Small electronics assemblers keep asking us for a machine that drives their M2 screws. Today somebody sits there with a hand driver all shift, and the loose ones turn up at the customer. I want a three-axis automatic screwdriving machine that stands on a bench, that a line leader can teach, and that runs while the operator gets the next parts ready. Plan on 200 a year.

Travel is 400 x 400 x 100 mm. Screws are M2 cross-recess with up to 4 mm of thread, tipped in loose from the bag and tightened to 0.3 N m. Some heads seat 2 mm below the surface. We need a screw every 4 s, placed to within 0.1 mm each time, and a warning if one stands a thread (0.4 mm) proud. The first job is a 57 x 67 x 10 mm housing with 4 mm corner radii, two at a time, located on two 4 mm holes set 26 x 24 mm apart on the diagonal. Others will bring up to 5 kg of work, or a tool of up to 3 kg. The bench spot is 800 wide, 900 deep and 850 high, cables included, and takes 75 kg. There's a 220 V socket, and we rate the machine at 350 W. Shop air comes at 5 to 6 bar in 8 mm tube.

People work right beside it. The stop button has to take power off everything that moves, the tool mustn't drop when the power goes, and fingers must stay out of the drives (ISO 13857). Dropped screws mustn't reach the electrics. For making it, we have machining, sheet metal, welding and assembly, plus the usual outside firms for castings, mouldings, extrusions, printing, springs, finishing, circuit boards and catalogue parts.

# The design

**What 4 s a screw asks of the axes**

1. **Speeds.** Ten turns of an M2 screw at 1,000 rpm take 0.6 s, and the last 10 mm of approach at 50 mm/s take 0.2 s. I choose 600 mm/s across and 300 mm/s up and down. Four vertical moves then take about 1.3 s, and two full-length traverses at 5 m/s² take 2 x 0.79 s. The total is about 3.7 s.

2. **Loads.** The head with a 3 kg tool is estimated at 9.7 kg, and the table with 5 kg of work at 9.3 kg. Bit thrust is about 30 N as driving starts.

**Who moves: table or bridge**

3. **The table moves fore and aft under a fixed bridge.** A travelling bridge would add about 11 kg of beam, columns, rails and motor to the head. That asks 20.7 kg x 5 m/s² = 104 N plus about 15 N of friction, against roughly 110 N from the motor at speed. The fixed bridge has a price: the head can't move fore and aft, so the screw pick point must lie on the bit's line.

4. **The frame is plate.** A 12 mm base plate sits on two 16 mm side members. Two 16 mm columns carry a 20 mm beam. All are milled 6061, because 200 a year doesn't call for casting patterns. With 30 N at the bit, 222 mm in front of the beam's middle, the beam twists by about 0.03 mm there.

**Driving the three axes**

5. **X and Y use belts.** A 10 mm lead screw would have to turn at 3,600 rpm for 600 mm/s. A 20-tooth, 3 mm pitch pulley moves 60 mm a turn and needs 600 rpm. The 2 N m stepper gives 1.6 N m at the drive's current, so 1.6 / 0.00955 = 168 N at low speed. X needs 9.7 x 5 = 49 N plus friction. Each axis runs on two size-15 rails with four blocks, and an outboard bearing supports the pulley's shaft.

6. **Z uses a 12 mm ball screw of 10 mm lead.** A belt like X's would move 0.3 mm a full motor step, which is most of the 0.4 mm that marks a proud screw. The ball screw moves 0.05 mm. At low speed the motor gives about 485 N, and lifting 5 kg at 3 m/s² takes 64 N before rotor inertia. A 3 kg tool at the bit then loads the two Z blocks with 38 N x 144 mm = 5.5 N m.

7. **A brake holds Z.** A ball screw runs back under load. The 0.24 N m spring-applied brake holds 2π x 0.24 / 0.010 = 151 N, against 49 N of loaded slide.

**Getting a loose M2 screw onto the bit**

8. **Pick-up by vacuum from a bought presenter.** Blowing screws down a hose would save the trip back, but it needs an escapement and jaws for each screw, and 4 s doesn't demand it. The presenter sorts the screws. A stainless sleeve round the bit holds the head by suction.

9. **The sleeve slides 5 mm.** The bit waits 2.6 mm inside it and can stand 2.4 mm out, so it follows a head that seats 2 mm below the surface while the sleeve stays on the work.

10. **The driver floats 12 mm on a short guide.** Two springs give 14 N at rest and 29 N at full stroke. Z stops at a taught height where a seated screw lifts the float by 2 mm, and a light fork trips at 2.3 mm. A screw 0.4 mm proud lifts it by 2.4 mm.

**Keeping fingers and screws out**

11. **The Y axis hangs below the deck under a fixed cover.** The table's side plates reach in under its skirts, so the deck has no open slot. Two gutters close the channel's long sides towards the electrics. Hangers as wide as the bed close its ends, between the gutters' end lips. On X the front cover is unbroken, and the carriage reaches round it above and below.

12. **The electrics stand on a tray that draws out backward.** The stop button has two contacts, and either one drops the relay that feeds drives, screwdriver and cooling fan. The Z brake then closes.

13. **Cables.** Three leads and the air tube climb the left column and pass through a drag chain. In the head the leads unplug at a junction block. The vacuum hose and driver lead hang free to the tool.

**Making**

- Plates, carriages, brackets and clamps: 6061, milled and anodised. Rail seats and their datum lip are cut in one set-up.
- Outer covers: 5052 aluminium, laser-cut, bent and powder-coated. Deck and Y cover: brushed 304, which has no paint to chip.
- Tray, gutters and belt guards: galvanised sheet, laser-cut and bent.
- Idler pins, idlers and nozzle parts: turned. Springs: coiled.
- Fixture: phenolic laminate, milled, with two 58 x 68 mm pockets and pressed 4 mm pins.
- Bought: motors, drives, guides, ball screw, belts, screwdriver, presenter, pendant, air parts and chain.

**Assembly and service**

- Bolt the side members to the base plate. Build the Y axis on its bed, tension the belt, plug the hole round the home switch's lead, and hang the bed.
- Fit deck, table, fixture and Y cover.
- Build beam, X axis and columns on the bench, and lower them onto a pin hole and a slot.
- Hang the Z unit on the X carriage's pins and fit the lower bridge last. Then add tool slide, nozzle and screwdriver.
- Fit covers, chain, base shell and feet. Slide in the wired tray, then mount the presenter.
- In service, the nozzle cap unscrews to free sleeve, spring and bit. The Y cover draws out forward under the table.

**Check against the brief**

The model that follows doesn't have what still has to be worked out below. Travel, the centring of the screw, the proud-screw check, the enclosure with its weight, and the stop circuit's performance level hold up its release.

- *Travel 400 x 400 x 100 mm:* met as mechanical travel, missed in use. The ends lie at buffer contact, so software limits come out of it. The presenter's seat also takes the left of the X range, leaving about 345 mm for work. Is that enough, or must the axes grow?
- *4 s a screw:* about 3.7 s calculated, with 0.3 s left for suction to build. To be tested.
- *Loose M2 screws, up to 4 mm of thread:* to be tested. The presenter is made for M2, but a shank no longer than its 4 mm head can tip in the track, so its maker must confirm the shortest screw it feeds.
- *0.3 N m:* met; the screwdriver is rated at 0.35 N m.
- *Heads 2 mm deep:* met on stroke, with 1 mm of the sleeve's 5 left. The nozzle cap then comes down level with the fixture's top, so screws within 3.5 mm of the housing's edge are to be tested.
- *Within 0.1 mm:* not shown, and to be tested. A 4 mm head has 0.1 mm of play to each side in the sleeve's 4.2 mm mouth, which uses up the whole allowance until the bit centres it. A sleeve seat that centres the head has to be worked out. There are no encoders, so lost steps show only at homing. The Y bed is held at its ends, and 30 N at mid-span bends the bare plate by 0.05 mm.
- *Screw 0.4 mm proud:* missed with some standard screws; only 0.1 mm separates it from the trip point. ISO 7045 lets an M2 recess be 0.9 to 1.2 mm deep, and the float reads that 0.3 mm as height. Either the head itself must be sensed or the screws bought to a closer recess depth, and the result tested.
- *Two housings at a time:* met, with 0.5 mm round each in its pocket. The cycle needs no hand while it runs, so the operator can get the next two ready.
- *5 kg of work, 3 kg tool:* met on drive force. X asks 64 N of the 110 N left at 600 mm/s, Y slightly less, and Z 106 N of 220 N at 300 mm/s.
- *800 x 900 x 850 mm:* met without an enclosure, at about 700 x 795 x 730 with the presenter, its lead and the pendant cable. The 105 mm left in depth takes the mains plug.
- *75 kg:* to be weighed, and missed with an enclosure of more than 8.5 kg. Machines of its class suggest 65 kg, and the parts add up to about 61.5 kg. With outer covers of steel, 12 kg instead of 4, they would come to about 70 kg, and 5 kg of work would bring that to the limit. In aluminium 75 - 61.5 - 5 = 8.5 kg are left, and whatever the enclosure weighs above that must come out of other parts.
- *220 V, 350 W:* 24 V loads add up to 13.4 A, or 322 W, from a 350 W supply. With every load at its full current, staying within 350 W at the mains would take a 92% efficient supply, so the draw is to be measured. A usual 88% would draw 366 W, so the motion card starts the screwdriver only while X and Y stand still: 10.4 A x 24 V / 0.88 = 284 W.
- *Air:* met; the regulator takes 8 mm tube and up to 7 bar.
- *Stop button:* met for axes, screwdriver, presenter and cooling fan, which would run on if it were fed ahead of the relay. X and Y have no brakes: 1.7 J against 15 N of friction lets the head coast about 115 mm. No safety performance level is claimed; one must be reached to ISO 13849-1. The front is open.
- *Tool must not drop:* met, 151 N against 49 N.
- *ISO 13857:* met on Y, where a 6 mm gap has 11.5 mm of depth and 10 is asked. Missed on X: the guards leave a 10.5 mm gap close to the belt, too wide for that depth. Missed on Z: the head is open below, where fingers can reach the slide's lower stop. The machine must bring its own enclosure for both and the open front, its door locked until the axes stand still, and all four buttons and the pendant outside. Room for it, and slow hold-to-run teaching, have to be worked out.
- *Dropped screws:* met. The Y home switch's 3 mm lead needs an 11 mm hole, which would let screws through to the electrics, so a split plug fills it round the lead. Narrower hangers and low end lips on the gutters would leave the channel's ends open. The hangers are as wide as the bed, relieved over its datum lip, and the end lips rise to 1 mm under the base plate. The slits left are about 2 mm wide, half a screw's 4 mm head.
- *200 a year:* met with milled plate, bent sheet and catalogue parts, without moulds or patterns.

design.py (build123d, millimetres) builds the pieces and their assembly, and ends with product, the parts list, where each made piece names the folder of its shop programs. Its other words: bodies: what moves as one, the first standing still; joins: how the copies of a body hold; joints: a tree, each at 0 in the pose drawn; stops: copies that meet at the end of a range; loops: pins that close a linkage; couples: gears, screws, belts and cables; springs: their two ends; cables: drawn only; order: each copy with the way it comes from, and how far; show: about six seconds of the product at work; carries: the load of its use; yearly: how many are made in a year; spec: the ratings, loads, sizes and flows of such a product; drives: what moves each axis; tools: tool points with their payload; unit: two parts of one bought reducer or screw. Part 1 of 5:

FILE: design.py
"""Benchtop three-axis screwdriving robot: 400 x 400 x 100 travel, vacuum pick-up from a screw presenter."""

from functools import cache
from math import cos, radians, sin, tan, tanh

from build123d import *


def grid(xs, ys):
    return [(x, y) for x in xs for y in ys]


def both(offset, middle=0):
    return (middle - offset, middle + offset)


def row(count, pitch, middle=0):
    return [middle + pitch * (k - (count - 1) / 2) for k in range(count)]


def shifted(points, dx, dy):
    return [(x + dx, y + dy) for x, y in points]


# ---------------------------------------------------------------- shop standards
PITCH = {2: 0.4, 3: 0.5, 4: 0.7, 5: 0.8, 6: 1, 8: 1.25, 10: 1.5}
CLEAR = {3: 3.4, 4: 4.5, 5: 5.5, 6: 6.6, 8: 9, 10: 11}
COVER_HOLE = {3: 3.8, 4: 5}  # coarse clearance, for holes across a bend
COUNTERBORE = {3: 6.5, 4: 8, 5: 9.5, 6: 11}
CLINCH_HOLE = {3: 4.2, 4: 5.4}
DOWEL, DOWEL_LENGTH, LEAD_IN = 6, 16, 0.4
DOWEL_PRESS, DOWEL_SLIP, NEST_PIN_PRESS = 5.97, 6.05, 3.97  # under- and oversize reamers: each pin is tight in one piece and slides in the other
SMALL_DOWEL, SMALL_DOWEL_PRESS, SMALL_DOWEL_SLIP = (3, 12), 2.98, 3.03
SHELL_T, COVER_T = 1.5, 1  # every inside bend radius is one thickness
EDGE_BREAK = 0.25  # on the cut edges of the outer panels, brushed in the flat

# ---------------------------------------------------------------- base
WIDTH, DEPTH, DECK_Z, FOOT_HEIGHT, DECK_RIM = 616, 685, 150, 25, 13
PLATE_T, PLATE_INSET = 12, 3
PLATE_TOP = DECK_Z - COVER_T
PLATE_Z = PLATE_TOP - PLATE_T
SHELL_INSET, SHELL_RETURN, SHELL_FLANGE = 1.5, 14, 16
SHELL_X, SHELL_HEIGHT = WIDTH / 2 - SHELL_INSET, PLATE_Z - FOOT_HEIGHT
SHELL_SCREW_INSET, FRONT_SCREW_X, SIDE_SCREW_Y = 10, row(4, 150), (-310, -100, 100, 310)
SHELL_SCREWS = grid(FRONT_SCREW_X, [SHELL_INSET + SHELL_SCREW_INSET]) + shifted(grid(both(SHELL_X - SHELL_SCREW_INSET), SIDE_SCREW_Y), 0, DEPTH / 2)
RECESS_WIDTH, RECESS_HEIGHT, PANEL_Y = 386, 51.5, 15
PANEL_SCREWS, PANEL_EARTH = grid(row(3, 175), [11]), (-209, 34)
ROCKER_AT, ROCKER_HOLE, DSUB_AT, DSUB_POSTS = (-149, 27.5), (27.2, 20.2), (133, 24), grid(both(12.5), [0])  # D-sub shell size E
MEMBER_X, MEMBER_T, MEMBER_Z = 269, 16, FOOT_HEIGHT + COVER_T
MEMBER_SCREW_Y, BOTTOM_SCREW_Y = (32, 225, 345, 465, 660), (150, 365, 580)
FEET = grid(both(MEMBER_X), (55, 630))
STRIP_X, STRIP_Y, STRIP_WIDTH = 280, (40, 194), 34
BUTTON_Y, STOP_Y, STRIP_SCREW_Y, BUTTON_HOLE = (64, 98, 132), 170, (45, 189), 16.3

# ---------------------------------------------------------------- belt axes X and Y: x along the travel, z off the bed
TRAVEL, BED_HALF, CARRIAGE_HALF, CARRIAGE_T, BUMPER = 400, 63, 63, 10, 10
RAIL_OFFSET, RAIL_LENGTH, RAIL_WIDTH, RAIL_GRIP, GUIDE_HEIGHT = 44, 540, 15, 7.2, 24  # size-15 low profile guide
RAIL_HOLES = row(9, 60)
BLOCKS = grid(both(31), both(RAIL_OFFSET))
BLOCK_HOLES = grid(both(13), both(13))
CARRIAGE_HOLES = [p for x, y in BLOCKS for p in shifted(BLOCK_HOLES, x, y)]
PULLEY_X, PULLEY_TEETH, BELT_PITCH, PULLEY_D, PULLEY_RIM = 240, 20, 3, 18.34, 24  # HTD 3M
BELT_IN, BELT_OUT, BELT_Z, WHEEL_Z, HUB_SCREW_Z = 9.2, 10.4, (2.5, 17.5), (1, 19), -2.5
MOTOR_SIDE, MOTOR_PILOT, MOTOR_HOLES = 57, 38.1, grid(both(23.57), both(23.57))  # NEMA 23
MOTOR_WALL, MOTOR_FLANGE, LONG_MOTOR, SHORT_MOTOR, LONG_SHAFT, SHORT_SHAFT = 10, 5, 76, 56, 33.4, 21
OUTBOARD_BEARING, PULLEY_BRACKET_SCREWS, PULLEY_BRACKET_SINK = (8, 14, 4), grid([22.5], both(6)), 6.5  # MF148
OUTBOARD_FLANGE = (15.6, 0.8)  # caught between the bracket's arm and the pulley
OUTBOARD_Z = (LONG_SHAFT - MOTOR_WALL - OUTBOARD_BEARING[2], LONG_SHAFT - MOTOR_WALL)
TENSIONER_T, TENSIONER_X, TENSIONER_SCREWS, TENSIONER_STROKE = 6, (-20, 39), grid((19, 28.5), [-2]), 6
TENSIONER_POCKET, JACK_AT, JACK_THREAD = (TENSIONER_X[0] - 4 - PULLEY_X, TENSIONER_X[1] + 4 - PULLEY_X), [(0, -TENSIONER_T / 2)], (3, 11)
WHEEL_FLANGE, IDLER_SEAT, IDLER_BORE = 1, (12.99, 5), 11  # N7 for two 686 bearings
IDLER_PIN_D, IDLER_PIN_SEAT, IDLER_PIN_PRESS, IDLER_COLLAR_D, IDLER_PIN_Z = 6, 6.005, 6.03, 8, (-5.5, 21.5)
CLIP_GROOVE_D, CLIP_GROOVE_Z = 5, both(0.4, WHEEL_Z[1] + 0.5)  # DIN 6799 size 5
CLAMP_RIBS, CLAMP_RIB = 8, 0.9
ANCHOR_X, ANCHOR_Y, CLAMP_SCREW_X, CLAMP_SCREW_Z, BELT_CLAMP_Y = both(11.5), 16.5, both(7), 20, (3, 8)
HOME_AT, HOME_HOLES, FLAG_HOLES = (-210, -19.5), grid(both(7.5), [0]), grid(both(8), [-11])
HOME_LEAD_AT = (HOME_AT[0] + 21, HOME_AT[1])
ANCHOR_DOWEL, BUMPERS = [(0, ANCHOR_Y)], grid(both(RAIL_OFFSET), [CARRIAGE_T / 2])
BELT_CLAMP_SCREWS = [(x + dx, CLAMP_SCREW_Z) for x in ANCHOR_X for dx in CLAMP_SCREW_X]

# ---------------------------------------------------------------- Y axis, table and fixture
TABLE_Y, Y_RANGE = 147, (-5, 395)
Y_MIDDLE = TABLE_Y + Y_RANGE[0] + TRAVEL / 2
Y_CARRIAGE_TOP, CARRIAGE_EAR = DECK_Z + 1, (40, 71)
Y_BED_Z, Y_BED_T = Y_CARRIAGE_TOP - CARRIAGE_T - GUIDE_HEIGHT, 15
HANGER_X, HANGER_WIDTH, HANGER_HOLES, HANGER_DOWEL_Y = 285, 20, grid([0], both(35)), 16
Y_BED_END, HANGER_SCREWS = HANGER_X + HANGER_WIDTH / 2, grid([y for _, y in HANGER_HOLES], both(HANGER_X, Y_MIDDLE))
WINDOW_HALF, STOP_HALF = 76, TRAVEL / 2 + CARRIAGE_HALF + BUMPER
GUTTER_HALF, GUTTER_Y, GUTTER_SCREWS = 279, (49, WINDOW_HALF + 5), grid(row(3, 210), [56])
GUTTERS = [Rot(0, 0, turn) * Pos(0, 0, -Y_BED_T) for turn in (0, 180)]
SIDE_PLATE_X, SIDE_PLATE_T, SIDE_PLATE_HALF, TABLE_SCREW_Y = 80.5, 9, 70, both(28)
SIDE_PLATE_FOOT_X, SIDE_PLATE_FOOT_T, SIDE_PLATE_FOOT_SCREWS = 66.5, 4, both(30)  # the feet reach in under the Y cover's skirts
TABLE_Z, TABLE = 176, (190, 150, 10)
FIXTURE, POCKET, POCKET_X = (212, 170, 44), (58, 68, 12), 53
FIXTURE_SCREWS, FIXTURE_DOWELS = grid(both(83), both(48)), grid(both(78), both(62))
NEST_PINS = [p for x in both(POCKET_X) for p in shifted([(-13, 12), (13, -12)], x, 0)]  # both nests alike, whichever way round the fixture sits
Y_COVER_WIDTH, Y_COVER_Y, Y_COVER_HEIGHT, Y_COVER_SCREWS = 149, (38, 680), 20, grid(both(39), [10])
Y_SKIRT_GAP, Y_SKIRT_SCREW_Z = 6, 11.5  # over the deck; ISO 13857 asks 10 mm behind a 6 mm slot, and the carriage's ends run 11.5 in
END_BLOCK_PLAY = 0.5  # the bent cover slides over its blocks
END_BLOCK, END_BLOCK_SCREW_X = (Y_COVER_WIDTH - 2 * SHELL_T - END_BLOCK_PLAY, 12, 16.5), both(55)
END_BLOCK_Y = (Y_COVER_Y[0] + SHELL_T + END_BLOCK[1] / 2, Y_COVER_Y[1] - SHELL_T - END_BLOCK[1] / 2)

# ---------------------------------------------------------------- bridge
COLUMN_T, COLUMN_Y, COLUMN_DEPTH, BRIDGE_HALF, COLUMN_COVER_WIDTH = 16, 565, 138, 307, 32
COLUMN_X = STOP_HALF + COLUMN_T / 2
COLUMN_SCREW_Y, COLUMN_DOWEL_Y, COLUMN_COVER_SCREW_Z = row(3, 50), -25, (167, 442)
BEAM_Y, BEAM_Z, BEAM_T, BEAM_SCREWS, BEAM_DOWELS = 542, 521, 20, both(50), both(36)
BEAM_TOP = BEAM_Z + BED_HALF
RISER_Y, CABLE_WINDOW_Z = 596, 476  # cable way up the columns
BEAM_COVER_Z, BEAM_COVER_SCREWS = (463, 591), grid(both(300), (492, 567))
BEAM_TOP_SCREW_X, BEAM_TOP_SCREW_INSET = row(3, 210), 3.5
BEAM_TOP_SCREWS = grid(BEAM_TOP_SCREW_X, [BEAM_Y + BEAM_TOP_SCREW_INSET])
GUARD_X, GUARD_Y, GUARD_HEIGHT, GUARD_HOLES = 135, -24, 22.5, grid(both(115), [-31])
GUARDS = [Rot(0, 0, turn) * Pos(x, 0, 0) for turn in (0, 180) for x in both(GUARD_X)]
BAFFLE_LEGS, BAFFLE_DEPTH, BAFFLE_GROOVE = both(23.5), 14, (4, 3)
BEAM_COVER_LIP, BEAM_COVER_SWING = 12.5, 1.5
BRIDGE_FRONT, BRIDGE_BACK = both(COLUMN_DEPTH / 2 + 2 * COVER_T, COLUMN_Y)
BEAM_FACE = BRIDGE_FRONT + COVER_T - SHELL_T

# ---------------------------------------------------------------- head: x from the head's middle
HEAD_X, X_RANGE, Z_RANGE = -185, (-15, 385), (-20, 80)
HEAD_HALF, HEAD_FRONT, HEAD_BACK, HOOD_BACK, HEAD_Z, NOTCH = 60, 370, 486, 595, (403, 682), (66, 37)
INNER_HALF = HEAD_HALF - COVER_T
Z_FACE, TOP_PLATE_Z, TOP_PLATE_T, BRIDGE_Z, BRIDGE_T = 474, 612, 10, 446, 12
TOP_PLATE_TOP = TOP_PLATE_Z + TOP_PLATE_T
BACK_PLATE_Y, X_CARRIAGE_Y = (Z_FACE + HEAD_BACK) / 2, BEAM_Y - GUIDE_HEIGHT - CARRIAGE_T / 2
BACK_PLATE_SCREWS, BACK_PLATE_DOWELS = grid(both(50), [BACK_PLATE_Y]), grid(both(37), [BACK_PLATE_Y])
TONGUE_SCREW_X, TONGUE_DOWEL_X, BRIDGE_SCREW_X = row(3, 36), both(18), both(31)
BRIDGE_FRONT_SCREWS = grid(both(53), [BRIDGE_Z + BRIDGE_T / 2])
SCREW_Y, SCREW_LEAD, BEARING_BLOCK_HALF = 455, 10, 20
LOWER_BLOCK_Z, UPPER_BLOCK_Z, BEARING_BLOCK_SCREWS = (403, 415), (563, 581), grid(both(14), [6])
BEARING_CAP_T, BEARING_CAP_SCREWS, PADS, PAD_HEIGHT = 3, grid(both(12.5), both(12)), grid(both(15.5), [0]), 5
BEARING_NIP = 0.3  # the paired bearings stand proud by more than their widths scatter, so that the cap clamps their outer rings
Z_BEARING = (8, 22, 7)  # 608
FIXED_BEARING_Z = UPPER_BLOCK_Z[1] + BEARING_NIP - 2 * Z_BEARING[2]
Z_BEARINGS = (FIXED_BEARING_Z, FIXED_BEARING_Z + Z_BEARING[2], LOWER_BLOCK_Z[1] - Z_BEARING[2])
BEARING_SHIM = (8, 12, 0.1)  # between the pair's inner rings, picked by thickness so that the cap preloads the pair
Z_INNER_RINGS = (Z_BEARINGS[0], Z_BEARINGS[1] + BEARING_SHIM[2], Z_BEARINGS[2])
BRAKE_D, BRAKE_HEIGHT, BRAKE_HOLES, BRAKE_JOURNAL, BRAKE_FLAT, BRAKE_DISC_Z = 37, 18, grid(both(15), [0]), 6, 2.5, (-15, -12)
NUT_D, NUT_FLANGE_T = 24, 8
NUT_HOLES = [(16 * cos(radians(a)), 16 * sin(radians(a))) for a in (30, 150, 210, 330)]
MINI_HEIGHT, MINI_GRIP, MINI_HOLES = 13, 3.5, grid(both(10), both(10))  # size-12 miniature guide
Z_RAIL_X, Z_RAIL_Z, Z_RAIL_HOLES = 34, 490, row(7, 25)
Z_CARRIAGE_HEIGHT = 30
Z_CARRIAGE_Z = LOWER_BLOCK_Z[1] + PAD_HEIGHT - Z_RANGE[0] + Z_CARRIAGE_HEIGHT / 2
Z_BLOCK_SCREWS = [p for x in both(Z_RAIL_X) for p in shifted(MINI_HOLES, x, 0)]
TOOL_PLATE_SCREWS, TOOL_PLATE_DOWELS = grid(both(Z_RAIL_X), both(10)), grid(both(Z_RAIL_X), [0])
Z_CARRIAGE_HALF, Z_HOME_Z, Z_FLAG_HOLES, COUPLING_Z = 49, 575, grid((-14, -2), [0]), 589
Z_HOME_X = Z_CARRIAGE_HALF + COVER_T / 2
HEAD_COVER_SCREWS, HOOD_SCREW_Y, HOOD_REAR_SCREW_X = grid([BACK_PLATE_Y], (412, 436, 497, 592)), (496, 540), (-45, 25)
GROMMET_AT, BULKHEAD_AT, CLIPS = (405, 642), (385, 594), grid([384], (672, 657))
BALANCE_X, BALANCE_Y, BALANCE_POST_Z = 34, 416, 425
BALANCE_Z = (BALANCE_POST_Z - 2.4, TOP_PLATE_Z + TOP_PLATE_T / 2 + 2.4)  # its eyes go round the posts
BALANCE_SPRING = {"wire": 0.8, "outer": 10, "active_coils": 76, "free_length": 78, "fitted_length": BALANCE_Z[1] - BALANCE_Z[0], "ends": "hooks"}

# ---------------------------------------------------------------- tool slide, float and driver
BIT_Y, NOZZLE_Z, TOOL_PLATE_Y, TOOL_PLATE_BOTTOM = 330, 235, (424, 434), 322
FLOAT_STROKE, FLOAT_Z, FLOAT_RAIL_HOLES = 12, 363, row(3, 25)
FLOAT_PLATE_T, FLOAT_PLATE_Z, FLOAT_SCREW_X = 12, (346, 386), both(4.5)
FLOAT_PLATE_Y = TOOL_PLATE_Y[0] - MINI_HEIGHT - FLOAT_PLATE_T / 2
CLAMP_Z, CLAMP_HEIGHT, CLAMP_WIDTH, CAP_DEPTH, CAP_SCREW_X, DRIVER_D = 332, 22, 59, 27, both(21), 32
CLAMP_TAIL_HALF, SEATED_FLOAT, FLOAT_TRIP = 25, 2, 2.3  # Z is taught so that a seated screw lifts the float by 2; one that stands a pitch proud breaks the beam
FLOAT_SENSOR_AT, FLOAT_FLAG_HOLES = (-CLAMP_TAIL_HALF - COVER_T / 2, 372), grid([403], both(3.5, CLAMP_Z + 7))
RODS, SLEEVE_D, SLEEVE_WALL, SLEEVE_LENGTH = grid(both(19.5), [392]), 7, 0.9, 33
ROD_HEAD_Z = CLAMP_Z - SLEEVE_LENGTH
BRACKET_Z, BRACKET_HEIGHT, BRACKET_DEPTH, BRACKET_SCREW_X = FLOAT_PLATE_Z[1] + FLOAT_STROKE, 16, 40, both(11)
POST_Y, POST_SCREW_X, NOZZLE_FOOT_Z, PORT_Z, PORT_FLAT, ELBOW_LEAN = 372, both(4.5), (259, 268), 253, 6.5, 28
CLAMP_GROOVE = 22  # takes the edge of the head cover's notch when slide and float are both up
POST_DOWELS, FOOT_HALF = grid(both(11.5), [POST_Y - BIT_Y]), 10
# The nozzle's heights count from the mouth of its sleeve.
NOZZLE_LENGTH, NOZZLE_D, NOZZLE_BODY_Z, NOZZLE_CONE_Z = 38, 15, (9.5, NOZZLE_FOOT_Z[0] - NOZZLE_Z), 13.5
NOZZLE_THREAD, FINE_PITCH, THREAD_RELIEF, NOZZLE_SEAT, NOZZLE_PILOT = 8, 1, (6.6, 2), 10, (9.97, 31)
NOZZLE_BORE, CHAMBER, PORT_THREAD = 4.2, (7.8, 25), (5, 6)
CAP_D, CAP_Z, CAP_THREAD, CAP_PITCH, CAP_RELIEF, CAP_TAPPED = (8, 12.5), (6, 7.5, 14), 10, 0.75, (9, 1.2), (5.7, 7)
NOSE_BORE, NOSE_D, SLEEVE_STROKE, SLEEVE_COLLAR = 6, 5.95, 5, (7.5, CAP_Z[2] + 1)
MOUTH, MOUTH_LEAD_IN, THROAT_D = (4.2, 1.8), 0.6, 3.3  # for the head of an ISO 7045 M2 screw
SLEEVE_SPRING = {"wire": 0.5, "outer": 7.3, "active_coils": 5, "free_length": 16.5, "fitted_length": CHAMBER[1] - SLEEVE_COLLAR[1], "ends": "closed"}
FLOAT_SPRING = {"wire": 0.8, "outer": 8, "active_coils": 18, "free_length": 56, "fitted_length": BRACKET_Z - CLAMP_Z - CLAMP_HEIGHT, "ends": "closed"}
BIT_SETBACK = 2.6  # the point waits 0.3 over a picked screw's crown, and stands 2.4 out of the sleeve at the end of its stroke
BIT_TIP_Z, BIT_LENGTH, SWITCH_TURN, BOOT_END, BOOT_WAY = NOZZLE_Z + BIT_SETBACK, 75, -35, (-27, 0, 245), (-0.6, 0, 0.8)

# ---------------------------------------------------------------- cable chain
CHAIN_Y, CHAIN_LINKS, CHAIN_PITCH, CHAIN_OUTSIDE, CHAIN_INSIDE, CHAIN_BEND = 571, 28, 20, (38, 18), (32, 13), (-5, 30.5)
CHAIN_FIXED_X, CHAIN_END_X, CHAIN_SCREWS, SHROUD_TOP = -154, -198, grid([7], (-4, 10)), 708
CHAIN_LOW, CHAIN_HIGH = BEAM_TOP + COVER_T + CHAIN_OUTSIDE[1] / 2, HEAD_Z[1] + CHAIN_OUTSIDE[1] / 2
CHAIN_LYING, CHAIN_CAMBER, CHAIN_BLEND = 8, 11, 70  # links that never leave the beam; slope of the upper run, and its blend into the bend
BAY_Y, HOOD_BAY_X, PLATE_BAY_X = 549, 10, 35  # over the last 85 mm of X the bend rolls into this bay of the head
LANES, HARNESS = row(4, 7.2), (5, 5, 6, 6)  # Z motor, screwdriver, signals and air, side by side
OVAL_HOLE, BEAM_OVAL_AT, HOOD_OVAL_X = (40, 26), (-228, RISER_Y), -32

# ---------------------------------------------------------------- presenter and pendant
PRESENTER_X, PRESENTER, PRESENTER_FEET, PRESENTER_STEP = -255, (190, 124, 138), 12, (24, 70)
SEAT, SEAT_SCREW_Y, CORNER_BLOCK, CORNER_WALL = (218, 158, 10), both(69), (28, 25), 11
SEAT_TOP, SEAT_SCREWS = DECK_Z + SEAT[2], shifted(grid([0], SEAT_SCREW_Y), PRESENTER_X, BIT_Y)
CORNER_SCREWS = [(CORNER_WALL / 2, -10), (-10, CORNER_WALL / 2)]
CORNERS = [Pos(sx * (PRESENTER[0] / 2 + 0.1), sy * (PRESENTER[1] / 2 + 0.1)) * Rot(0, 0, 90 * k) for k, (sx, sy) in enumerate(((1, 1), (-1, 1), (-1, -1), (1, -1)))]
PRESENTER_SCREWS = [(-72, 132), (13, 132), (17, 80), (47, 65), (89, 35), (55, 19), (-72, 19), (-89, 35)]
HOPPER_X, RAIL_TOP, DISC_R = (-48, 2), 73, 10
DISC_X = HEAD_X - PRESENTER_X - DISC_R  # the pick notch, under the bit, lies opposite the one that the track loads
PRESENTER_FEET_AT = grid(both(68), both(42))
HOLD_DOWNS = PRESENTER_FEET_AT[:2]  # screws into the two feet that overhang the deck
PENDANT_AT, PENDANT_TURN, PENDANT_HEIGHT, PENDANT_FEET, PENDANT_PLUG = (214.5, 33), 4.6, 26, 1.5, (-13, 12)
PLUG_LENGTH, JACK_POST = 38, 5
SCREEN, SCREEN_Y = (120, 78), 194
KEYPAD = [(-38, 10), (38, 10), (38, 116), (54, 140), (-54, 140), (-38, 116)]

# ---------------------------------------------------------------- electrics and air
TRAY_Z, TRAY_FRONT, TRAY_HALF = 34, 190, MEMBER_X - MEMBER_T / 2 - 1
TRAY_TOP, TRAY_SCREWS = TRAY_Z + COVER_T, grid(row(3, 70), [TRAY_Z + 11])
TRAY_KEEPER_AT = (225, TRAY_TOP + DOWEL / 2 + 1)
SUPPLY_AT, SUPPLY_HOLES = (-185, 515), grid(both(25), both(75))
DRIVES_AT, DRIVE_HOLES = grid([180], (380, 475, 570)), grid(both(56), [0])
RELAY_AT, RELAY_HOLES = (-60, 400), grid(both(30), [0])
TERMINALS_AT, TERMINAL_HOLES = (45, 380), grid(both(40), [0])
CONTROLLER_AT, CONTROLLER_HOLES = (-70, 550), grid([0], both(66))
CARD_AT, CARD_HOLES = (60, 265), grid(both(75), both(45))
BOARD_AT, BOARD, BOARD_HOLES = (-150, 285), (120, 84, 1.6), grid(both(55), both(37))
BOARD_Z = TRAY_Z + 8
SOCKETS = {"J1": (-38, 35), "J4": (-22, 35), "J5": (-1, 34), "J6": (19, 34), "J7": (36, 34),
           "J2": (-38, -35), "J3": (-14, -34), "J8": (19, -34), "J9": (36, -34), "J10": (51, 0)}
UNIT_SCREWS = [p for at in DRIVES_AT for p in shifted(DRIVE_HOLES, *at)] + shifted(RELAY_HOLES, *RELAY_AT) + shifted(TERMINAL_HOLES, *TERMINALS_AT) + shifted(CONTROLLER_HOLES, *CONTROLLER_AT)
STANDOFFS = shifted(CARD_HOLES, *CARD_AT) + shifted(BOARD_HOLES, *BOARD_AT)
TRAY_EARTH, SHELL_EARTH, BOTTOM_EARTH, PLATE_EARTH, LUG_T = (-150, 370), (-270, SHELL_SCREW_INSET), (-245, 45), (-230, 60), 3
REAR_Y, REAR_SCREW_Z, GROMMET_HOLE = DEPTH - SHELL_INSET, (20, 84), 10
FAN_AT, FAN_HOLES = (180, 56), grid(both(35.75), both(35.75))
INLET_AT, INLET_HOLE, INLET_HOLES = (-215, 56), (28, 32), grid(both(20), [0])  # IEC 60320 C14
REGULATOR_AT, REGULATOR_HOLES = (-110, 72), grid(both(20), [0])
AIR_HOLE_AT, GLAND_AT, REAR_EARTH = (-160, 56), (-245, 92), (-180, 22)
REAR_CLINCH = shifted(INLET_HOLES, *INLET_AT) + shifted(REGULATOR_HOLES, *REGULATOR_AT)
REGULATOR_PORT = (24, AIR_HOLE_AT[1] - REGULATOR_AT[1])
AIR_UNIT_HEIGHT, AIR_PORT_Z, TUBE = 20, 14, 6
VALVE_AT, VALVE_HOLES = (16, 582), grid((-8, 12), [0])
EJECTOR_AT, EJECTOR_HOLES = (16, 544), grid((-23, 18), [0])
FILTER_AT, FILTER_HOLES = (10, 505), grid(both(26), [-4])
AIR_UNIT_SCREWS = shifted(VALVE_HOLES, *VALVE_AT) + shifted(EJECTOR_HOLES, *EJECTOR_AT) + shifted(FILTER_HOLES, *FILTER_AT)
JUNCTION_AT, JUNCTION_HOLES, JUNCTION_HEIGHT = (-35, 560), grid([0], both(24)), 20
JUNCTION_PLUGS = {"z motor": (1, -14.2), "screwdriver": (1, -7), "z motor in": (1, 0.2), "screwdriver in": (1, 7.4), "signals in": (1, 14.6),
                  "float": (14, -14.2), "z home": (14, -4.6), "vacuum": (14, 5), "valve": (14, 14.6), "brake": (-13, -14.2)}


# ================================================================ features
# Places on a face of the work; their z points out of it.
def top(z, points):
    return [Pos(x, y, z) for x, y in points]


def under(z, points):
    return [Pos(x, y, z) * Rot(180, 0, 0) for x, y in points]


def front(y, points):
    return [Pos(x, y, z) * Rot(90, 0, 0) for x, z in points]


def back(y, points):
    return [Pos(x, y, z) * Rot(-90, 0, 0) for x, z in points]


def right(x, points):
    return [Pos(x, y, z) * Rot(0, 90, 0) for y, z in points]


def left(x, points):
    return [Pos(x, y, z) * Rot(0, -90, 0) for y, z in points]


def sides(x, points):
    return left(-x, points) + right(x, points)


def each(frames, places):
    return [frame * place for frame in frames for place in places]


CENTRE = [(0, 0)]
HANGING, STANDING = (Align.CENTER, Align.CENTER, Align.MAX), (Align.CENTER, Align.CENTER, Align.MIN)
CUT = Mode.SUBTRACT


def slab(x, y, z, radius=0, mode=Mode.ADD):
    """A rectangle from x[0] to x[1] and y[0] to y[1], extruded from z[0] to z[1]."""
    with BuildSketch(Plane.XY.offset(min(z))) as outline:
        with Locations((sum(x) / 2, sum(y) / 2)):
            Rectangle(abs(x[1] - x[0]), abs(y[1] - y[0]))
        if radius:
            fillet(outline.vertices(), radius)
    extrude(outline.sketch, amount=abs(z[1] - z[0]), mode=mode)


def profile(plane, corners, amount, mode=Mode.ADD):
    """An outline through corners (x, y) or (x, y, radius), extruded along the plane's normal."""
    with BuildSketch(plane) as outline:
        Polygon(*[c[:2] for c in corners], align=None)
        for x, y, radius in (c for c in corners if len(c) == 3):
            fillet(outline.vertices().sort_by_distance((x, y, 0))[0], radius)
    extrude(outline.sketch, amount=amount, dir=plane.z_dir, mode=mode)


def symmetric(half):
    """A whole outline from its right half."""
    return half + [(-c[0], *c[1:]) for c in reversed(half)]


def turned(corners, mode=Mode.ADD):
    """A section through (diameter, z), revolved about z."""
    with BuildSketch(Plane.XZ) as section:
        Polygon(*[(d / 2, z) for d, z in corners], align=None)
    revolve(section.sketch, Axis.Z, mode=mode)


def tube(bore, outside, z):
    turned([(bore, z[0]), (outside, z[0]), (outside, z[1]), (bore, z[1])])


def hexagon(across, z, mode=Mode.ADD):
    with BuildSketch(Plane.XY.offset(z[0])) as outline:
        RegularPolygon(across / 2, 6, major_radius=False)
    extrude(outline.sketch, amount=z[1] - z[0], mode=mode)


def bosses(places, d, height):
    with Locations(*places):
        Cylinder(d / 2, height, align=STANDING)


def drilled(places, d, depth):
    with Locations(*places):
        Cylinder(d / 2, depth, align=HANGING, mode=CUT)


def reamed(places, d, depth):
    """A reamed hole with its lead-in."""
    drilled(places, d, depth)
    with Locations(*places):
        Cone(d / 2, d / 2 + LEAD_IN, LEAD_IN, align=HANGING, mode=CUT)


def tapped(places, m, depth, blind=True):
    """A thread at its major diameter; under a blind one the tap drill runs three pitches on."""
    drilled(places, m, depth)
    if blind:
        drilled(places, m - PITCH[m], depth + 3 * PITCH[m])


def counterbored(places, m, sink, depth):
    drilled(places, CLEAR[m], depth)
    drilled(places, COUNTERBORE[m], sink)


def slotted(places, length, width, depth, turn=0, mode=CUT):
    with BuildSketch(*places) as slots:
        SlotOverall(length, width, rotation=turn)
    extrude(slots.sketch, amount=-depth, mode=mode)


def windows(places, size, depth, radius=0.5, mode=CUT):
    with BuildSketch(*places) as outlines:
        RectangleRounded(*size, radius)
    extrude(outlines.sketch, amount=-depth, mode=mode)


def flange(start, end, inward, way, height, t):
    """A square bend and its leg. start to end is the outside corner line; the parent face lies inward of it, the leg runs along way."""
    run = Vector(end) - Vector(start)
    with BuildSketch(Plane(start, x_dir=inward, z_dir=Vector(inward).cross(Vector(way)))) as section:
        with Locations((2 * t, 2 * t)):
            Circle(2 * t)
            Circle(t, mode=CUT)
        Rectangle(2 * t, 2 * t, align=Align.MIN, mode=Mode.INTERSECT)
        with Locations((0, 2 * t)):
            Rectangle(t, height - 2 * t, align=Align.MIN)
    extrude(section.sketch, amount=run.length, dir=run.normalized())


def break_edges(panel, t, size):
    """Chamfers the cut edges that a panel has so far, on both faces, up to the bends' reliefs. Size 0 leaves it as the laser cuts it."""
    if not size:
        return
    meeting, wedges = {}, []
    for face in panel.faces():
        for edge in face.edges():
            meeting.setdefault(edge, []).append(face)
    for edge, faces in meeting.items():
        corner = edge @ 0
        a, b = (face.normal_at(corner) for face in faces)
        if abs(a.dot(b)) < 0.1 and edge.length > 3 * t:
            wedges.append(Solid.sweep(Face(Wire.make_polygon([corner, corner - a * size, corner - b * size])), Wire([edge])))
    add(wedges, mode=CUT)


UP, DOWN, FORE, AFT, LEFT, RIGHT = (0, 0, 1), (0, 0, -1), (0, -1, 0), (0, 1, 0), (-1, 0, 0), (1, 0, 0)
BEND, SHELL_BEND, RELIEF = 2 * COVER_T, 2 * SHELL_T, 1  # what a bend takes of each face, and the relief beside it


# ================================================================ base, made
def make_base_plate():
    half = WIDTH / 2 - PLATE_INSET
    with BuildPart() as plate:
        slab(both(half), (PLATE_INSET, DEPTH - PLATE_INSET), (0, PLATE_T), 3)
        slab(both(WINDOW_HALF), both(STOP_HALF, Y_MIDDLE), (0, PLATE_T), 7, CUT)
        for side in (-1, 1):  # cable ways into the column covers
            slab((side * (COLUMN_X + COLUMN_T / 2 + 1), side * (half + 20)), both(22, RISER_Y), (0, PLATE_T), 7, CUT)
        slotted(top(PLATE_T, [(STRIP_X, sum(STRIP_Y) / 2)]), 136, 28, PLATE_T, 90)  # room for a box spanner on the buttons' nuts
        counterbored(top(PLATE_T, grid(both(MEMBER_X), MEMBER_SCREW_Y)), 6, 6.5, PLATE_T)
        counterbored(top(PLATE_T, HANGER_SCREWS), 6, 6.5, PLATE_T)
        drilled(top(PLATE_T, shifted(grid(both(COLUMN_X), COLUMN_SCREW_Y), 0, COLUMN_Y)), CLEAR[8], PLATE_T)
        reamed(top(PLATE_T, [(-COLUMN_X, COLUMN_Y + COLUMN_DOWEL_Y)]), DOWEL_SLIP, PLATE_T)  # a hole and a slot square the bridge
        slotted(top(PLATE_T, [(COLUMN_X, COLUMN_Y + COLUMN_DOWEL_Y)]), DOWEL_SLIP + 3, DOWEL_SLIP, PLATE_T)
        reamed(top(PLATE_T, [(HANGER_DOWEL_Y, Y_MIDDLE - HANGER_X)]), DOWEL_SLIP, PLATE_T)  # a hole and a slot square the Y bed
        slotted(top(PLATE_T, [(HANGER_DOWEL_Y, Y_MIDDLE + HANGER_X)]), DOWEL_SLIP + 3, DOWEL_SLIP, PLATE_T, 90)
        tapped(top(PLATE_T, SHELL_SCREWS + grid(END_BLOCK_SCREW_X, END_BLOCK_Y) + [PLATE_EARTH]), 4, PLATE_T, blind=False)
        tapped(top(PLATE_T, SEAT_SCREWS), 5, PLATE_T, blind=False)
        tapped(top(PLATE_T, grid([STRIP_X], STRIP_SCREW_Y)), 3, PLATE_T, blind=False)
    return plate.part


def make_side_member():
    height, chord, start, end = PLATE_Z - MEMBER_Z, 44, 20, REAR_Y - SHELL_T
    with BuildPart() as member:
        profile(Plane.YZ.offset(-MEMBER_T / 2), [(start, 0), (end, 0), (end, height), (640, height), (640, chord, 10), (490, chord, 10), (490, height),
                                                 (200, height), (200, chord, 10), (44, chord, 10), (44, height), (start, height)], MEMBER_T)
        profile(Plane.YZ.offset(-MEMBER_T / 2), [(240, chord, 10), (450, chord, 10), (450, height - 24, 10), (240, height - 24, 10)], MEMBER_T, CUT)
        reamed(right(MEMBER_T / 2, shifted([TRAY_KEEPER_AT], 0, -MEMBER_Z)), DOWEL_PRESS, MEMBER_T)  # the tray slides in under this pin
        tapped(top(height, grid([0], MEMBER_SCREW_Y)), 6, 12)
        tapped(under(0, [(0, y) for x, y in FEET if x > 0]), 10, 20)
        tapped(under(0, grid([0], BOTTOM_SCREW_Y)), 4, 9)
        tapped(back(end, grid([0], [z - COVER_T for z in REAR_SCREW_Z])), 4, 8)
    return member.part


def make_deck_skin(edge_break=EDGE_BREAK):
    x, y, t = WIDTH / 2, DEPTH, COVER_T
    inset = BEND + RELIEF
    with BuildPart() as skin:
        slab(both(x - BEND), (BEND, y - BEND), (-t, 0))
        flange((inset - x, 0, 0), (x - inset, 0, 0), AFT, DOWN, DECK_RIM, t)
        flange((inset - x, y, 0), (x - inset, y, 0), FORE, DOWN, DECK_RIM, t)
        for side in (-1, 1):
            flange((side * x, inset, 0), (side * x, y - inset, 0), (-side, 0, 0), DOWN, DECK_RIM, t)
            slab((side * (STOP_HALF - 0.5), side * (x - 6)), both(COLUMN_DEPTH / 2 + 0.5, COLUMN_Y), (-t, 0), 0.5, CUT)
        for edge in (0, y - t):  # the front and rear rims close the corners
            slab(both(x), (edge, edge + t), (-DECK_RIM, -inset))
        slab(both(CARRIAGE_EAR[1] + 1.5), both(STOP_HALF - 3, Y_MIDDLE), (-t, 0), 2, CUT)  # lies wholly under the Y cover
        slab(both(RAIL_OFFSET + 8), both(Y_BED_END - 5, Y_MIDDLE), (-t, 0), 2, CUT)  # clears the bumpers and the hangers' screws
        break_edges(skin, t, edge_break)
        drilled(top(0, grid([STRIP_X], (*BUTTON_Y, STOP_Y))), BUTTON_HOLE, t)
        drilled(top(0, grid([STRIP_X], STRIP_SCREW_Y)), COVER_HOLE[3], t)
        drilled(top(0, grid(END_BLOCK_SCREW_X, END_BLOCK_Y)), COVER_HOLE[4], t)
        drilled(top(0, SEAT_SCREWS), CLEAR[6], t)
    return skin.part


def make_shell_front(edge_break=EDGE_BREAK):
    t, half, edge = SHELL_T, RECESS_WIDTH / 2, SHELL_X - SHELL_BEND
    root, slit = half + SHELL_BEND, RECESS_HEIGHT - t
    with BuildPart() as shell:
        profile(Plane.XZ.offset(-t), symmetric([(root + RELIEF, RECESS_HEIGHT), (root + RELIEF, slit), (root, slit), (root, 0), (edge, 0), (edge, SHELL_HEIGHT - SHELL_BEND)]), t)
        flange((RELIEF - edge, 0, SHELL_HEIGHT), (edge - RELIEF, 0, SHELL_HEIGHT), DOWN, AFT, SHELL_FLANGE + t, t)
        for side in (-1, 1):
            flange((side * SHELL_X, 0, 0), (side * SHELL_X, 0, SHELL_HEIGHT - SHELL_BEND), (-side, 0, 0), AFT, SHELL_RETURN, t)
            flange((side * half, 0, 0), (side * half, 0, slit), (side, 0, 0), AFT, PANEL_Y - SHELL_INSET - 0.5, t)
        break_edges(shell, t, edge_break)
        drilled(top(SHELL_HEIGHT, grid(FRONT_SCREW_X, [SHELL_SCREW_INSET])), COVER_HOLE[4], t)
        drilled(top(SHELL_HEIGHT, [SHELL_EARTH]), 4, t)
    return shell.part


def make_shell_side(edge_break=EDGE_BREAK):
    t, half, gap = SHELL_T, DEPTH / 2 - SHELL_INSET - SHELL_RETURN, both(24, RISER_Y - DEPTH / 2)
    with BuildPart() as shell:
        slab((-t, 0), both(half), (0, SHELL_HEIGHT - SHELL_BEND))
        for y0, y1 in ((5 - half, -gap[1]), both(gap[0]), (gap[1], half - 5)):  # gaps for the harness
            flange((0, y0, SHELL_HEIGHT), (0, y1, SHELL_HEIGHT), DOWN, LEFT, SHELL_FLANGE, t)
        break_edges(shell, t, edge_break)
        drilled(top(SHELL_HEIGHT, grid([-SHELL_SCREW_INSET], SIDE_SCREW_Y)), COVER_HOLE[4], t)
    return shell.part


def make_rear_cover(edge_break=EDGE_BREAK):
    t, height = SHELL_T, SHELL_HEIGHT - 0.5
    with BuildPart() as cover:
        slab(both(SHELL_X - SHELL_BEND), (-t, 0), (0, height))
        for side in (-1, 1):
            flange((side * SHELL_X, 0, 0), (side * SHELL_X, 0, height), (-side, 0, 0), FORE, SHELL_RETURN - 0.5, t)
        for x, length in zip(row(9, 8), (34, 54, 66, 72, 74, 72, 66, 54, 34)):  # fan grille
            slotted(back(0, shifted([(x, 0)], *FAN_AT)), length, 4.5, t, 90)
        break_edges(cover, t, edge_break)
        windows(back(0, [INLET_AT]), INLET_HOLE, t)
        drilled(back(0, shifted(FAN_HOLES, *FAN_AT) + grid(both(MEMBER_X), REAR_SCREW_Z) + shifted(TRAY_SCREWS, 0, -FOOT_HEIGHT)), COVER_HOLE[4], t)
        drilled(back(0, REAR_CLINCH), CLINCH_HOLE[3], t)
        drilled(back(0, [AIR_HOLE_AT]), GROMMET_HOLE, t)
        drilled(back(0, [GLAND_AT]), 12.3, t)
        drilled(back(0, [REAR_EARTH]), 4, t)
    return cover.part


def make_bottom_cover(edge_break=EDGE_BREAK):
    t, x, lip = COVER_T, SHELL_X - SHELL_T - 0.7, RECESS_WIDTH / 2 - 3
    y, ear, rear = PANEL_Y + SHELL_T, SHELL_INSET + SHELL_T + 0.7, REAR_Y - SHELL_T - 0.7
    with BuildPart() as cover:
        profile(Plane.XY, symmetric([(lip + 13, y + BEND), (lip + 13, ear, 2), (x, ear, 2), (x, rear, 2)]), t)
        flange((-lip, y, 0), (lip, y, 0), AFT, UP, 16, t)
        slotted(top(t, grid(row(21, 10, 20), [52])), 40, 4.5, t, 90)  # cooling air inlet
        break_edges(cover, t, edge_break)
        drilled(front(y, PANEL_SCREWS), CLINCH_HOLE[3], t)
        drilled(top(t, FEET), CLEAR[10], t)
        drilled(top(t, [BOTTOM_EARTH]), 4, t)
        drilled(top(t, grid(both(MEMBER_X), BOTTOM_SCREW_Y)), COVER_HOLE[4], t)
    return cover.part


def make_front_panel(edge_break=EDGE_BREAK):
    t, half, height = SHELL_T, RECESS_WIDTH / 2 + 7, RECESS_HEIGHT + 3
    with BuildPart() as panel:
        slab(both(half), (0, t), (0, height - SHELL_BEND))
        flange((0.5 - RECESS_WIDTH / 2, t, height), (RECESS_WIDTH / 2 - 0.5, t, height), DOWN, FORE, PANEL_Y - SHELL_INSET - 0.5, t)
        slab((PANEL_EARTH[0] - 9, -half), (0, t), both(9, PANEL_EARTH[1]))  # ear for the earth stud
        break_edges(panel, t, edge_break)
        windows(front(0, [ROCKER_AT]), ROCKER_HOLE, t)
        windows(front(0, [DSUB_AT]), (18.4, 10.4), t, 2)
        drilled(front(0, shifted(DSUB_POSTS, *DSUB_AT)), CLEAR[3], t)
        drilled(front(0, PANEL_SCREWS), COVER_HOLE[3], t)
        drilled(front(0, [PANEL_EARTH]), 4, t)
    return panel.part


def make_button_strip(edge_break=EDGE_BREAK):
    with BuildPart() as strip:
        slab(both(STRIP_WIDTH / 2), STRIP_Y, (0, COVER_T), 10)
        break_edges(strip, COVER_T, edge_break)
        drilled(top(COVER_T, grid([0], (*BUTTON_Y, STOP_Y))), BUTTON_HOLE, COVER_T)
        drilled(top(COVER_T, grid([0], STRIP_SCREW_Y)), COVER_HOLE[3], COVER_T)
    return strip.part


def make_tray():  # a drawer with the rear cover for its front: it runs out backward on the bottom cover, between the side members
    t, x, rear = COVER_T, TRAY_HALF, REAR_Y - SHELL_T
    with BuildPart() as tray:
        slab(both(x - BEND), (TRAY_FRONT + BEND, rear - BEND), (0, t))
        for side in (-1, 1):  # runners
            flange((side * x, TRAY_FRONT + 5, t), (side * x, rear - 5, t), (-side, 0, 0), DOWN, TRAY_TOP - MEMBER_Z, t)
        flange((12 - x, TRAY_FRONT, 0), (x - 12, TRAY_FRONT, 0), AFT, UP, 16, t)
        flange((-135, rear, 0), (135, rear, 0), FORE, UP, 18, t)
        drilled(back(rear, shifted(TRAY_SCREWS, 0, -TRAY_Z)) + top(t, UNIT_SCREWS), CLINCH_HOLE[4], t)
        drilled(top(t, STANDOFFS), CLINCH_HOLE[3], t)
        drilled(top(t, shifted(SUPPLY_HOLES, *SUPPLY_AT)), CLEAR[4], t)
        drilled(top(t, [TRAY_EARTH]), 4, t)
    return tray.part


def make_interface_board():
    with BuildPart() as board:
        slab(both(BOARD[0] / 2), both(BOARD[1] / 2), (0, BOARD[2]))
        drilled(top(BOARD[2], BOARD_HOLES), 3.2, BOARD[2])
    return board.part


# ================================================================ belt axes, made
def belt_bed(half_length, t, edge=-BED_HALF):
    """What the X beam and the Y bed share: rail seats with a datum lip, motor seat, tensioner pocket and home switch."""
    slab(both(half_length), (edge, BED_HALF), (-t, 0))
    slab(both(half_length), (edge, -RAIL_OFFSET - RAIL_WIDTH / 2), (0, 1.5))
    slab(both(30, PULLEY_X), both(30), (-t, -MOTOR_WALL), 5.5, CUT)
    slab(TENSIONER_POCKET, both(10.25), (-TENSIONER_T, 0), 5.5, CUT)
    drilled(left(-half_length, JACK_AT), CLEAR[3], half_length + TENSIONER_POCKET[0])
    drilled(top(0, [(PULLEY_X, 0)]), PULLEY_RIM + 2, MOTOR_WALL)
    reamed(under(-MOTOR_WALL, [(PULLEY_X, 0)]), MOTOR_PILOT, 2.5)
    slab((PULLEY_X - 32, PULLEY_X), both(6), (-4.5, 0), 5.5, CUT)  # a ball-end key reaches the pulley's set screws here
    tapped(top(0, shifted(PULLEY_BRACKET_SCREWS, PULLEY_X, 0)), 4, MOTOR_WALL, blind=False)
    tapped(top(0, shifted(MOTOR_HOLES, PULLEY_X, 0)), 4, MOTOR_WALL, blind=False)
    tapped(top(0, grid(RAIL_HOLES, both(RAIL_OFFSET))), 4, 10)
    tapped(top(-TENSIONER_T, shifted(TENSIONER_SCREWS, -PULLEY_X, 0)), 4, t - TENSIONER_T, blind=False)
    tapped(top(0, shifted(HOME_HOLES, *HOME_AT)), 3, 6)
    drilled(top(0, [HOME_LEAD_AT]), CLEAR[10], t)


def belt_carriage():
    """What the X and Y carriages share: holes for the blocks, belt anchor, flag and bumpers."""
    counterbored(top(CARRIAGE_T, CARRIAGE_HOLES + grid(ANCHOR_X, [ANCHOR_Y])), 4, 4.5, CARRIAGE_T)
    tapped(top(CARRIAGE_T, FLAG_HOLES), 3, CARRIAGE_T, blind=False)
    reamed(under(0, ANCHOR_DOWEL), SMALL_DOWEL_SLIP, CARRIAGE_T)
    tapped(sides(CARRIAGE_HALF, BUMPERS), 4, 8)


def make_y_bed():
    with BuildPart() as bed:
        belt_bed(Y_BED_END, Y_BED_T)
        tapped(each(GUTTERS, under(0, GUTTER_SCREWS)), 3, 6)
        for x in both(HANGER_X):
            tapped(top(0, shifted(HANGER_HOLES, x, 0)), 6, Y_BED_T, blind=False)
            reamed(top(0, [(x, HANGER_DOWEL_Y)]), DOWEL_PRESS, Y_BED_T)
    return bed.part


def make_bed_hanger():
    height = PLATE_Z - Y_BED_Z
    with BuildPart() as hanger:
        slab(both(HANGER_WIDTH / 2), both(BED_HALF), (0, height))  # as wide as the bed, to close the channel's end
        slab(both(HANGER_WIDTH / 2), (-BED_HALF, 0.5 - RAIL_OFFSET - RAIL_WIDTH / 2), (0, 2), mode=CUT)  # clears the bed's datum lip
        drilled(top(height, HANGER_HOLES), CLEAR[6], height)
        reamed(top(height, [(0, HANGER_DOWEL_Y)]), DOWEL_SLIP, height)
    return hanger.part


def make_screw_gutter():  # shuts the Y channel off from the electrics; a screw that rolls in under the cover stays here
    t, x, (inner, outer), height = COVER_T, GUTTER_HALF, GUTTER_Y, PLATE_Z - Y_BED_Z + Y_BED_T
    with BuildPart() as gutter:
        slab(both(x - BEND), (inner, outer - BEND), (-t, 0))
        flange((BEND + RELIEF - x, outer, -t), (x - BEND - RELIEF, outer, -t), FORE, UP, height, t)
        slab(both(x), (outer - t, outer), (BEND + RELIEF - t, height - t))  # the long wall closes the corners
        for side in (-1, 1):
            flange((side * x, BED_HALF + 1, -t), (side * x, outer - BEND - RELIEF, -t), (-side, 0, 0), UP, height, t)
        drilled(top(0, GUTTER_SCREWS), COVER_HOLE[3], t)
    return gutter.part


def make_x_beam():
    with BuildPart() as beam:
        belt_bed(STOP_HALF, BEAM_T, BEAM_COVER_Z[0] - BEAM_Z)
        tapped(sides(STOP_HALF, grid(BEAM_SCREWS, [-BEAM_T / 2])), 8, 16)
        reamed(sides(STOP_HALF, grid(BEAM_DOWELS, [-BEAM_T / 2])), DOWEL_PRESS, 9)
        tapped(back(BED_HALF, grid(BEAM_TOP_SCREW_X, [-BEAM_TOP_SCREW_INSET])) + each(GUARDS, top(0, GUARD_HOLES)), 3, 6)
    return beam.part


def make_belt_guard():  # a fence along the X belt; in halves, so that each lifts off beside the carriage
    t, half, notch = COVER_T, GUARD_X - 0.5, both(13, HOME_AT[0] + GUARD_X)
    with BuildPart() as guard:
        slab(both(half), (GUARD_Y - t, GUARD_Y), (BEND, GUARD_HEIGHT))
        slab(notch, (GUARD_Y - t, GUARD_Y), (0, 13), mode=CUT)  # for the home switch
        for x0, x1 in ((-half, notch[0]), (notch[1], half)):
            flange((x0, GUARD_Y, 0), (x1, GUARD_Y, 0), UP, FORE, 11.5, t)
        drilled(top(t, GUARD_HOLES), COVER_HOLE[3], t)
    return guard.part

def make_belt_baffle():
    t, x, z = COVER_T, STOP_HALF - 1, BAFFLE_LEGS[1] + COVER_T / 2
    with BuildPart() as baffle:
        slab(both(x), (0, t), both(z - BEND))
        for side in (-1, 1):
            flange((-x, 0, side * z), (x, 0, side * z), (0, 0, -side), AFT, BAFFLE_DEPTH, t)
    return baffle.part


def make_y_carriage():  # its ears stop 30 mm short of the ends of the deck's opening
    (along, across), half = CARRIAGE_EAR, CARRIAGE_HALF
    with BuildPart() as carriage:
        profile(Plane.XY, symmetric([(along, -across), (along, -half, 6.5), (half, -half, 4), (half, half, 4), (along, half, 6.5), (along, across)]), CARRIAGE_T)
        belt_carriage()
        tapped(top(CARRIAGE_T, grid(SIDE_PLATE_FOOT_SCREWS, both(SIDE_PLATE_FOOT_X))), 4, CARRIAGE_T, blind=False)
    return carriage.part


def make_x_carriage():  # its tongue rises through the slot in the beam's top
    edge, tongue = BEAM_Z - BRIDGE_Z - BRIDGE_T, TOP_PLATE_Z - BEAM_Z
    with BuildPart() as carriage:
        profile(Plane.XY, symmetric([(CARRIAGE_HALF, -edge, 3), (CARRIAGE_HALF, edge, 3), (52, edge, 7), (52, tongue)]), CARRIAGE_T)
        belt_carriage()
        for y in BAFFLE_LEGS:
            slab(both(CARRIAGE_HALF), both(BAFFLE_GROOVE[0] / 2, y), (CARRIAGE_T - BAFFLE_GROOVE[1], CARRIAGE_T), mode=CUT)
        tapped(back(tongue, grid(TONGUE_SCREW_X, [CARRIAGE_T / 2])) + front(-edge, grid(BRIDGE_SCREW_X, [CARRIAGE_T / 2])), 5, 11)
        reamed(back(tongue, grid(TONGUE_DOWEL_X, [CARRIAGE_T / 2])), DOWEL_PRESS, 9)
    return carriage.part


def make_tensioner():  # the jack screw draws it out until the free strand sounds 43 Hz, 75 N; then it is screwed down
    (first, y), (last, _) = TENSIONER_SCREWS
    with BuildPart() as slide:
        slab(TENSIONER_X, both(10), (-TENSIONER_T, 0), 6)
        slotted(top(0, [((first + last) / 2, y)]), last - first + CLEAR[4] + TENSIONER_STROKE, CLEAR[4], TENSIONER_T)
        reamed(top(0, CENTRE), IDLER_PIN_D, TENSIONER_T)
        tapped(left(TENSIONER_X[0], JACK_AT), *JACK_THREAD)
    return slide.part


def make_pulley_bracket():  # its bearing takes 90 of the belt's 150 N off the motor; it centres itself on the shaft before the belt is on
    z0, z1 = OUTBOARD_Z[0] + OUTBOARD_FLANGE[1], OUTBOARD_Z[1]
    with BuildPart() as bracket:
        profile(Plane.XY, [(-11, -12, 11), (30, -12), (30, 12), (-11, 12, 11)], z1)
        slab((-11, PULLEY_RIM / 2 + 2), both(12), (0, z0), mode=CUT)
        reamed(under(z0, CENTRE), OUTBOARD_BEARING[1] - 0.01, z1 - z0)  # N7
        counterbored(top(z1, PULLEY_BRACKET_SCREWS), 4, PULLEY_BRACKET_SINK, z1)
    return bracket.part


def make_idler_pin():  # k5 in its bearings and 0.03 tight in the tensioner; twice the belt's 150 N bend it to 140 MPa
    d, (foot, end), (g0, g1), collar = IDLER_PIN_SEAT, IDLER_PIN_Z, CLIP_GROOVE_Z, WHEEL_Z[0]
    with BuildPart() as pin:
        turned([(0, foot), (IDLER_PIN_PRESS, foot), (IDLER_PIN_PRESS, 0), (IDLER_COLLAR_D, 0), (IDLER_COLLAR_D, collar), (d, collar),
                (d, g0), (CLIP_GROOVE_D, g0), (CLIP_GROOVE_D, g1), (d, g1), (d, end), (0, end)])
        rims = pin.edges().filter_by(GeomType.CIRCLE).sort_by(Axis.Z)
        chamfer([rims[0], rims[-1]], LEAD_IN)
    return pin.part


def make_idler():
    (z0, z1), t = WHEEL_Z, WHEEL_FLANGE
    with BuildPart() as idler:
        turned([(IDLER_BORE, z0), (PULLEY_RIM, z0), (PULLEY_RIM, z0 + t), (PULLEY_D, z0 + t), (PULLEY_D, z1 - t), (PULLEY_RIM, z1 - t), (PULLEY_RIM, z1), (IDLER_BORE, z1)])
        reamed(under(z0, CENTRE) + top(z1, CENTRE), *IDLER_SEAT)
    return idler.part


def make_belt_anchor():  # the clamps lever on its lip and squeeze the belt's two ends against its face
    heel = GUIDE_HEIGHT - 1.5
    with BuildPart() as anchor:
        profile(Plane.YZ.offset(-22.5), [(BELT_OUT, 2), (22, 2), (22, GUIDE_HEIGHT), (BELT_CLAMP_Y[1], GUIDE_HEIGHT), (BELT_CLAMP_Y[1], heel), (BELT_OUT, heel)], 45)
        reamed(top(GUIDE_HEIGHT, ANCHOR_DOWEL), SMALL_DOWEL_PRESS, 7)  # its pin leads the carriage onto it
        tapped(top(GUIDE_HEIGHT, grid(ANCHOR_X, [ANCHOR_Y])), 4, 8)
        tapped(front(BELT_OUT, BELT_CLAMP_SCREWS), 3, 6.5)
    return anchor.part


def make_belt_clamp():  # grooved to the belt's 3 mm pitch
    with BuildPart() as clamp:
        slab(both(11), BELT_CLAMP_Y, (2, GUIDE_HEIGHT - 0.4))
        for x in row(CLAMP_RIBS, BELT_PITCH):
            slab(both(CLAMP_RIB / 2, x), (BELT_CLAMP_Y[1], BELT_IN), (2, BELT_Z[1]))
        drilled(front(BELT_CLAMP_Y[0], grid(CLAMP_SCREW_X, [CLAMP_SCREW_Z])), CLEAR[3], BELT_CLAMP_Y[1] - BELT_CLAMP_Y[0])
    return clamp.part


def make_home_flag():
    y = HOME_AT[1] - COVER_T / 2
    with BuildPart() as flag:
        slab(both(15), (y + BEND, y + 14), (-COVER_T, 0))
        flange((-15, y, 0), (15, y, 0), AFT, DOWN, GUIDE_HEIGHT - 6.5, COVER_T)
        drilled(top(0, FLAG_HOLES), CLEAR[3], COVER_T)
    return flag.part


# ================================================================ table, made
def make_table_side_plate():
    height, x, screw_x, ear = TABLE_Z - Y_CARRIAGE_TOP, SIDE_PLATE_T / 2, SIDE_PLATE_FOOT_X - SIDE_PLATE_X, CARRIAGE_EAR[0]
    with BuildPart() as plate:
        slab(both(x), both(SIDE_PLATE_HALF), (0, height))
        profile(Plane.XY, [(0, -SIDE_PLATE_HALF), (0, SIDE_PLATE_HALF), (-x, SIDE_PLATE_HALF), (-x, ear, 6.5), (screw_x - 4.5, ear, 2),
                           (screw_x - 4.5, -ear, 2), (-x, -ear, 6.5), (-x, -SIDE_PLATE_HALF)], SIDE_PLATE_FOOT_T)
        drilled(top(SIDE_PLATE_FOOT_T, grid([screw_x], SIDE_PLATE_FOOT_SCREWS)), CLEAR[4], SIDE_PLATE_FOOT_T)
        tapped(top(height, grid([0], TABLE_SCREW_Y)), 5, 10)
    return plate.part


def make_table_plate():
    t = TABLE[2]
    with BuildPart() as table:
        slab(both(TABLE[0] / 2), both(TABLE[1] / 2), (0, t), 2)
        counterbored(top(t, grid(both(SIDE_PLATE_X), TABLE_SCREW_Y)), 5, 5.5, t)
        tapped(top(t, grid(row(6, 25), row(5, 25)) + FIXTURE_SCREWS), 5, t, blind=False)
        reamed(top(t, FIXTURE_DOWELS[::3]), DOWEL_PRESS, t)
    return table.part


def make_fixture():
    height = FIXTURE[2]
    with BuildPart() as fixture:
        slab(both(FIXTURE[0] / 2), both(FIXTURE[1] / 2), (0, height), 2)
        windows(top(height, grid(both(POCKET_X), [0])), POCKET[:2], POCKET[2], 4.5)
        counterbored(top(height, FIXTURE_SCREWS), 5, 12, height)
        reamed(under(0, FIXTURE_DOWELS), DOWEL_SLIP, height)
        reamed(top(height - POCKET[2], NEST_PINS), NEST_PIN_PRESS, 8)
    return fixture.part


def make_y_cover(edge_break=EDGE_BREAK):  # open at the rear, so that it draws out forward under the table, which stays on
    t, x, (y0, y1), z, inset = SHELL_T, Y_COVER_WIDTH / 2, Y_COVER_Y, Y_COVER_HEIGHT, SHELL_BEND + RELIEF
    with BuildPart() as cover:
        slab(both(x - SHELL_BEND), (y0 + SHELL_BEND, y1), (z - t, z))
        for side in (-1, 1):
            flange((side * x, y0 + inset, z), (side * x, y1, z), (-side, 0, 0), DOWN, z - Y_SKIRT_GAP, t)
        flange((inset - x, y0, z), (x - inset, y0, z), AFT, DOWN, z - 0.5, t)
        slab(both(x), (y0, y0 + t), (0.5, z - inset))
        break_edges(cover, t, edge_break)
        drilled(front(y0, Y_COVER_SCREWS), COVER_HOLE[4], t)
        drilled(sides(x, [(END_BLOCK_Y[1], Y_SKIRT_SCREW_Z)]), COVER_HOLE[3], t)
    return cover.part
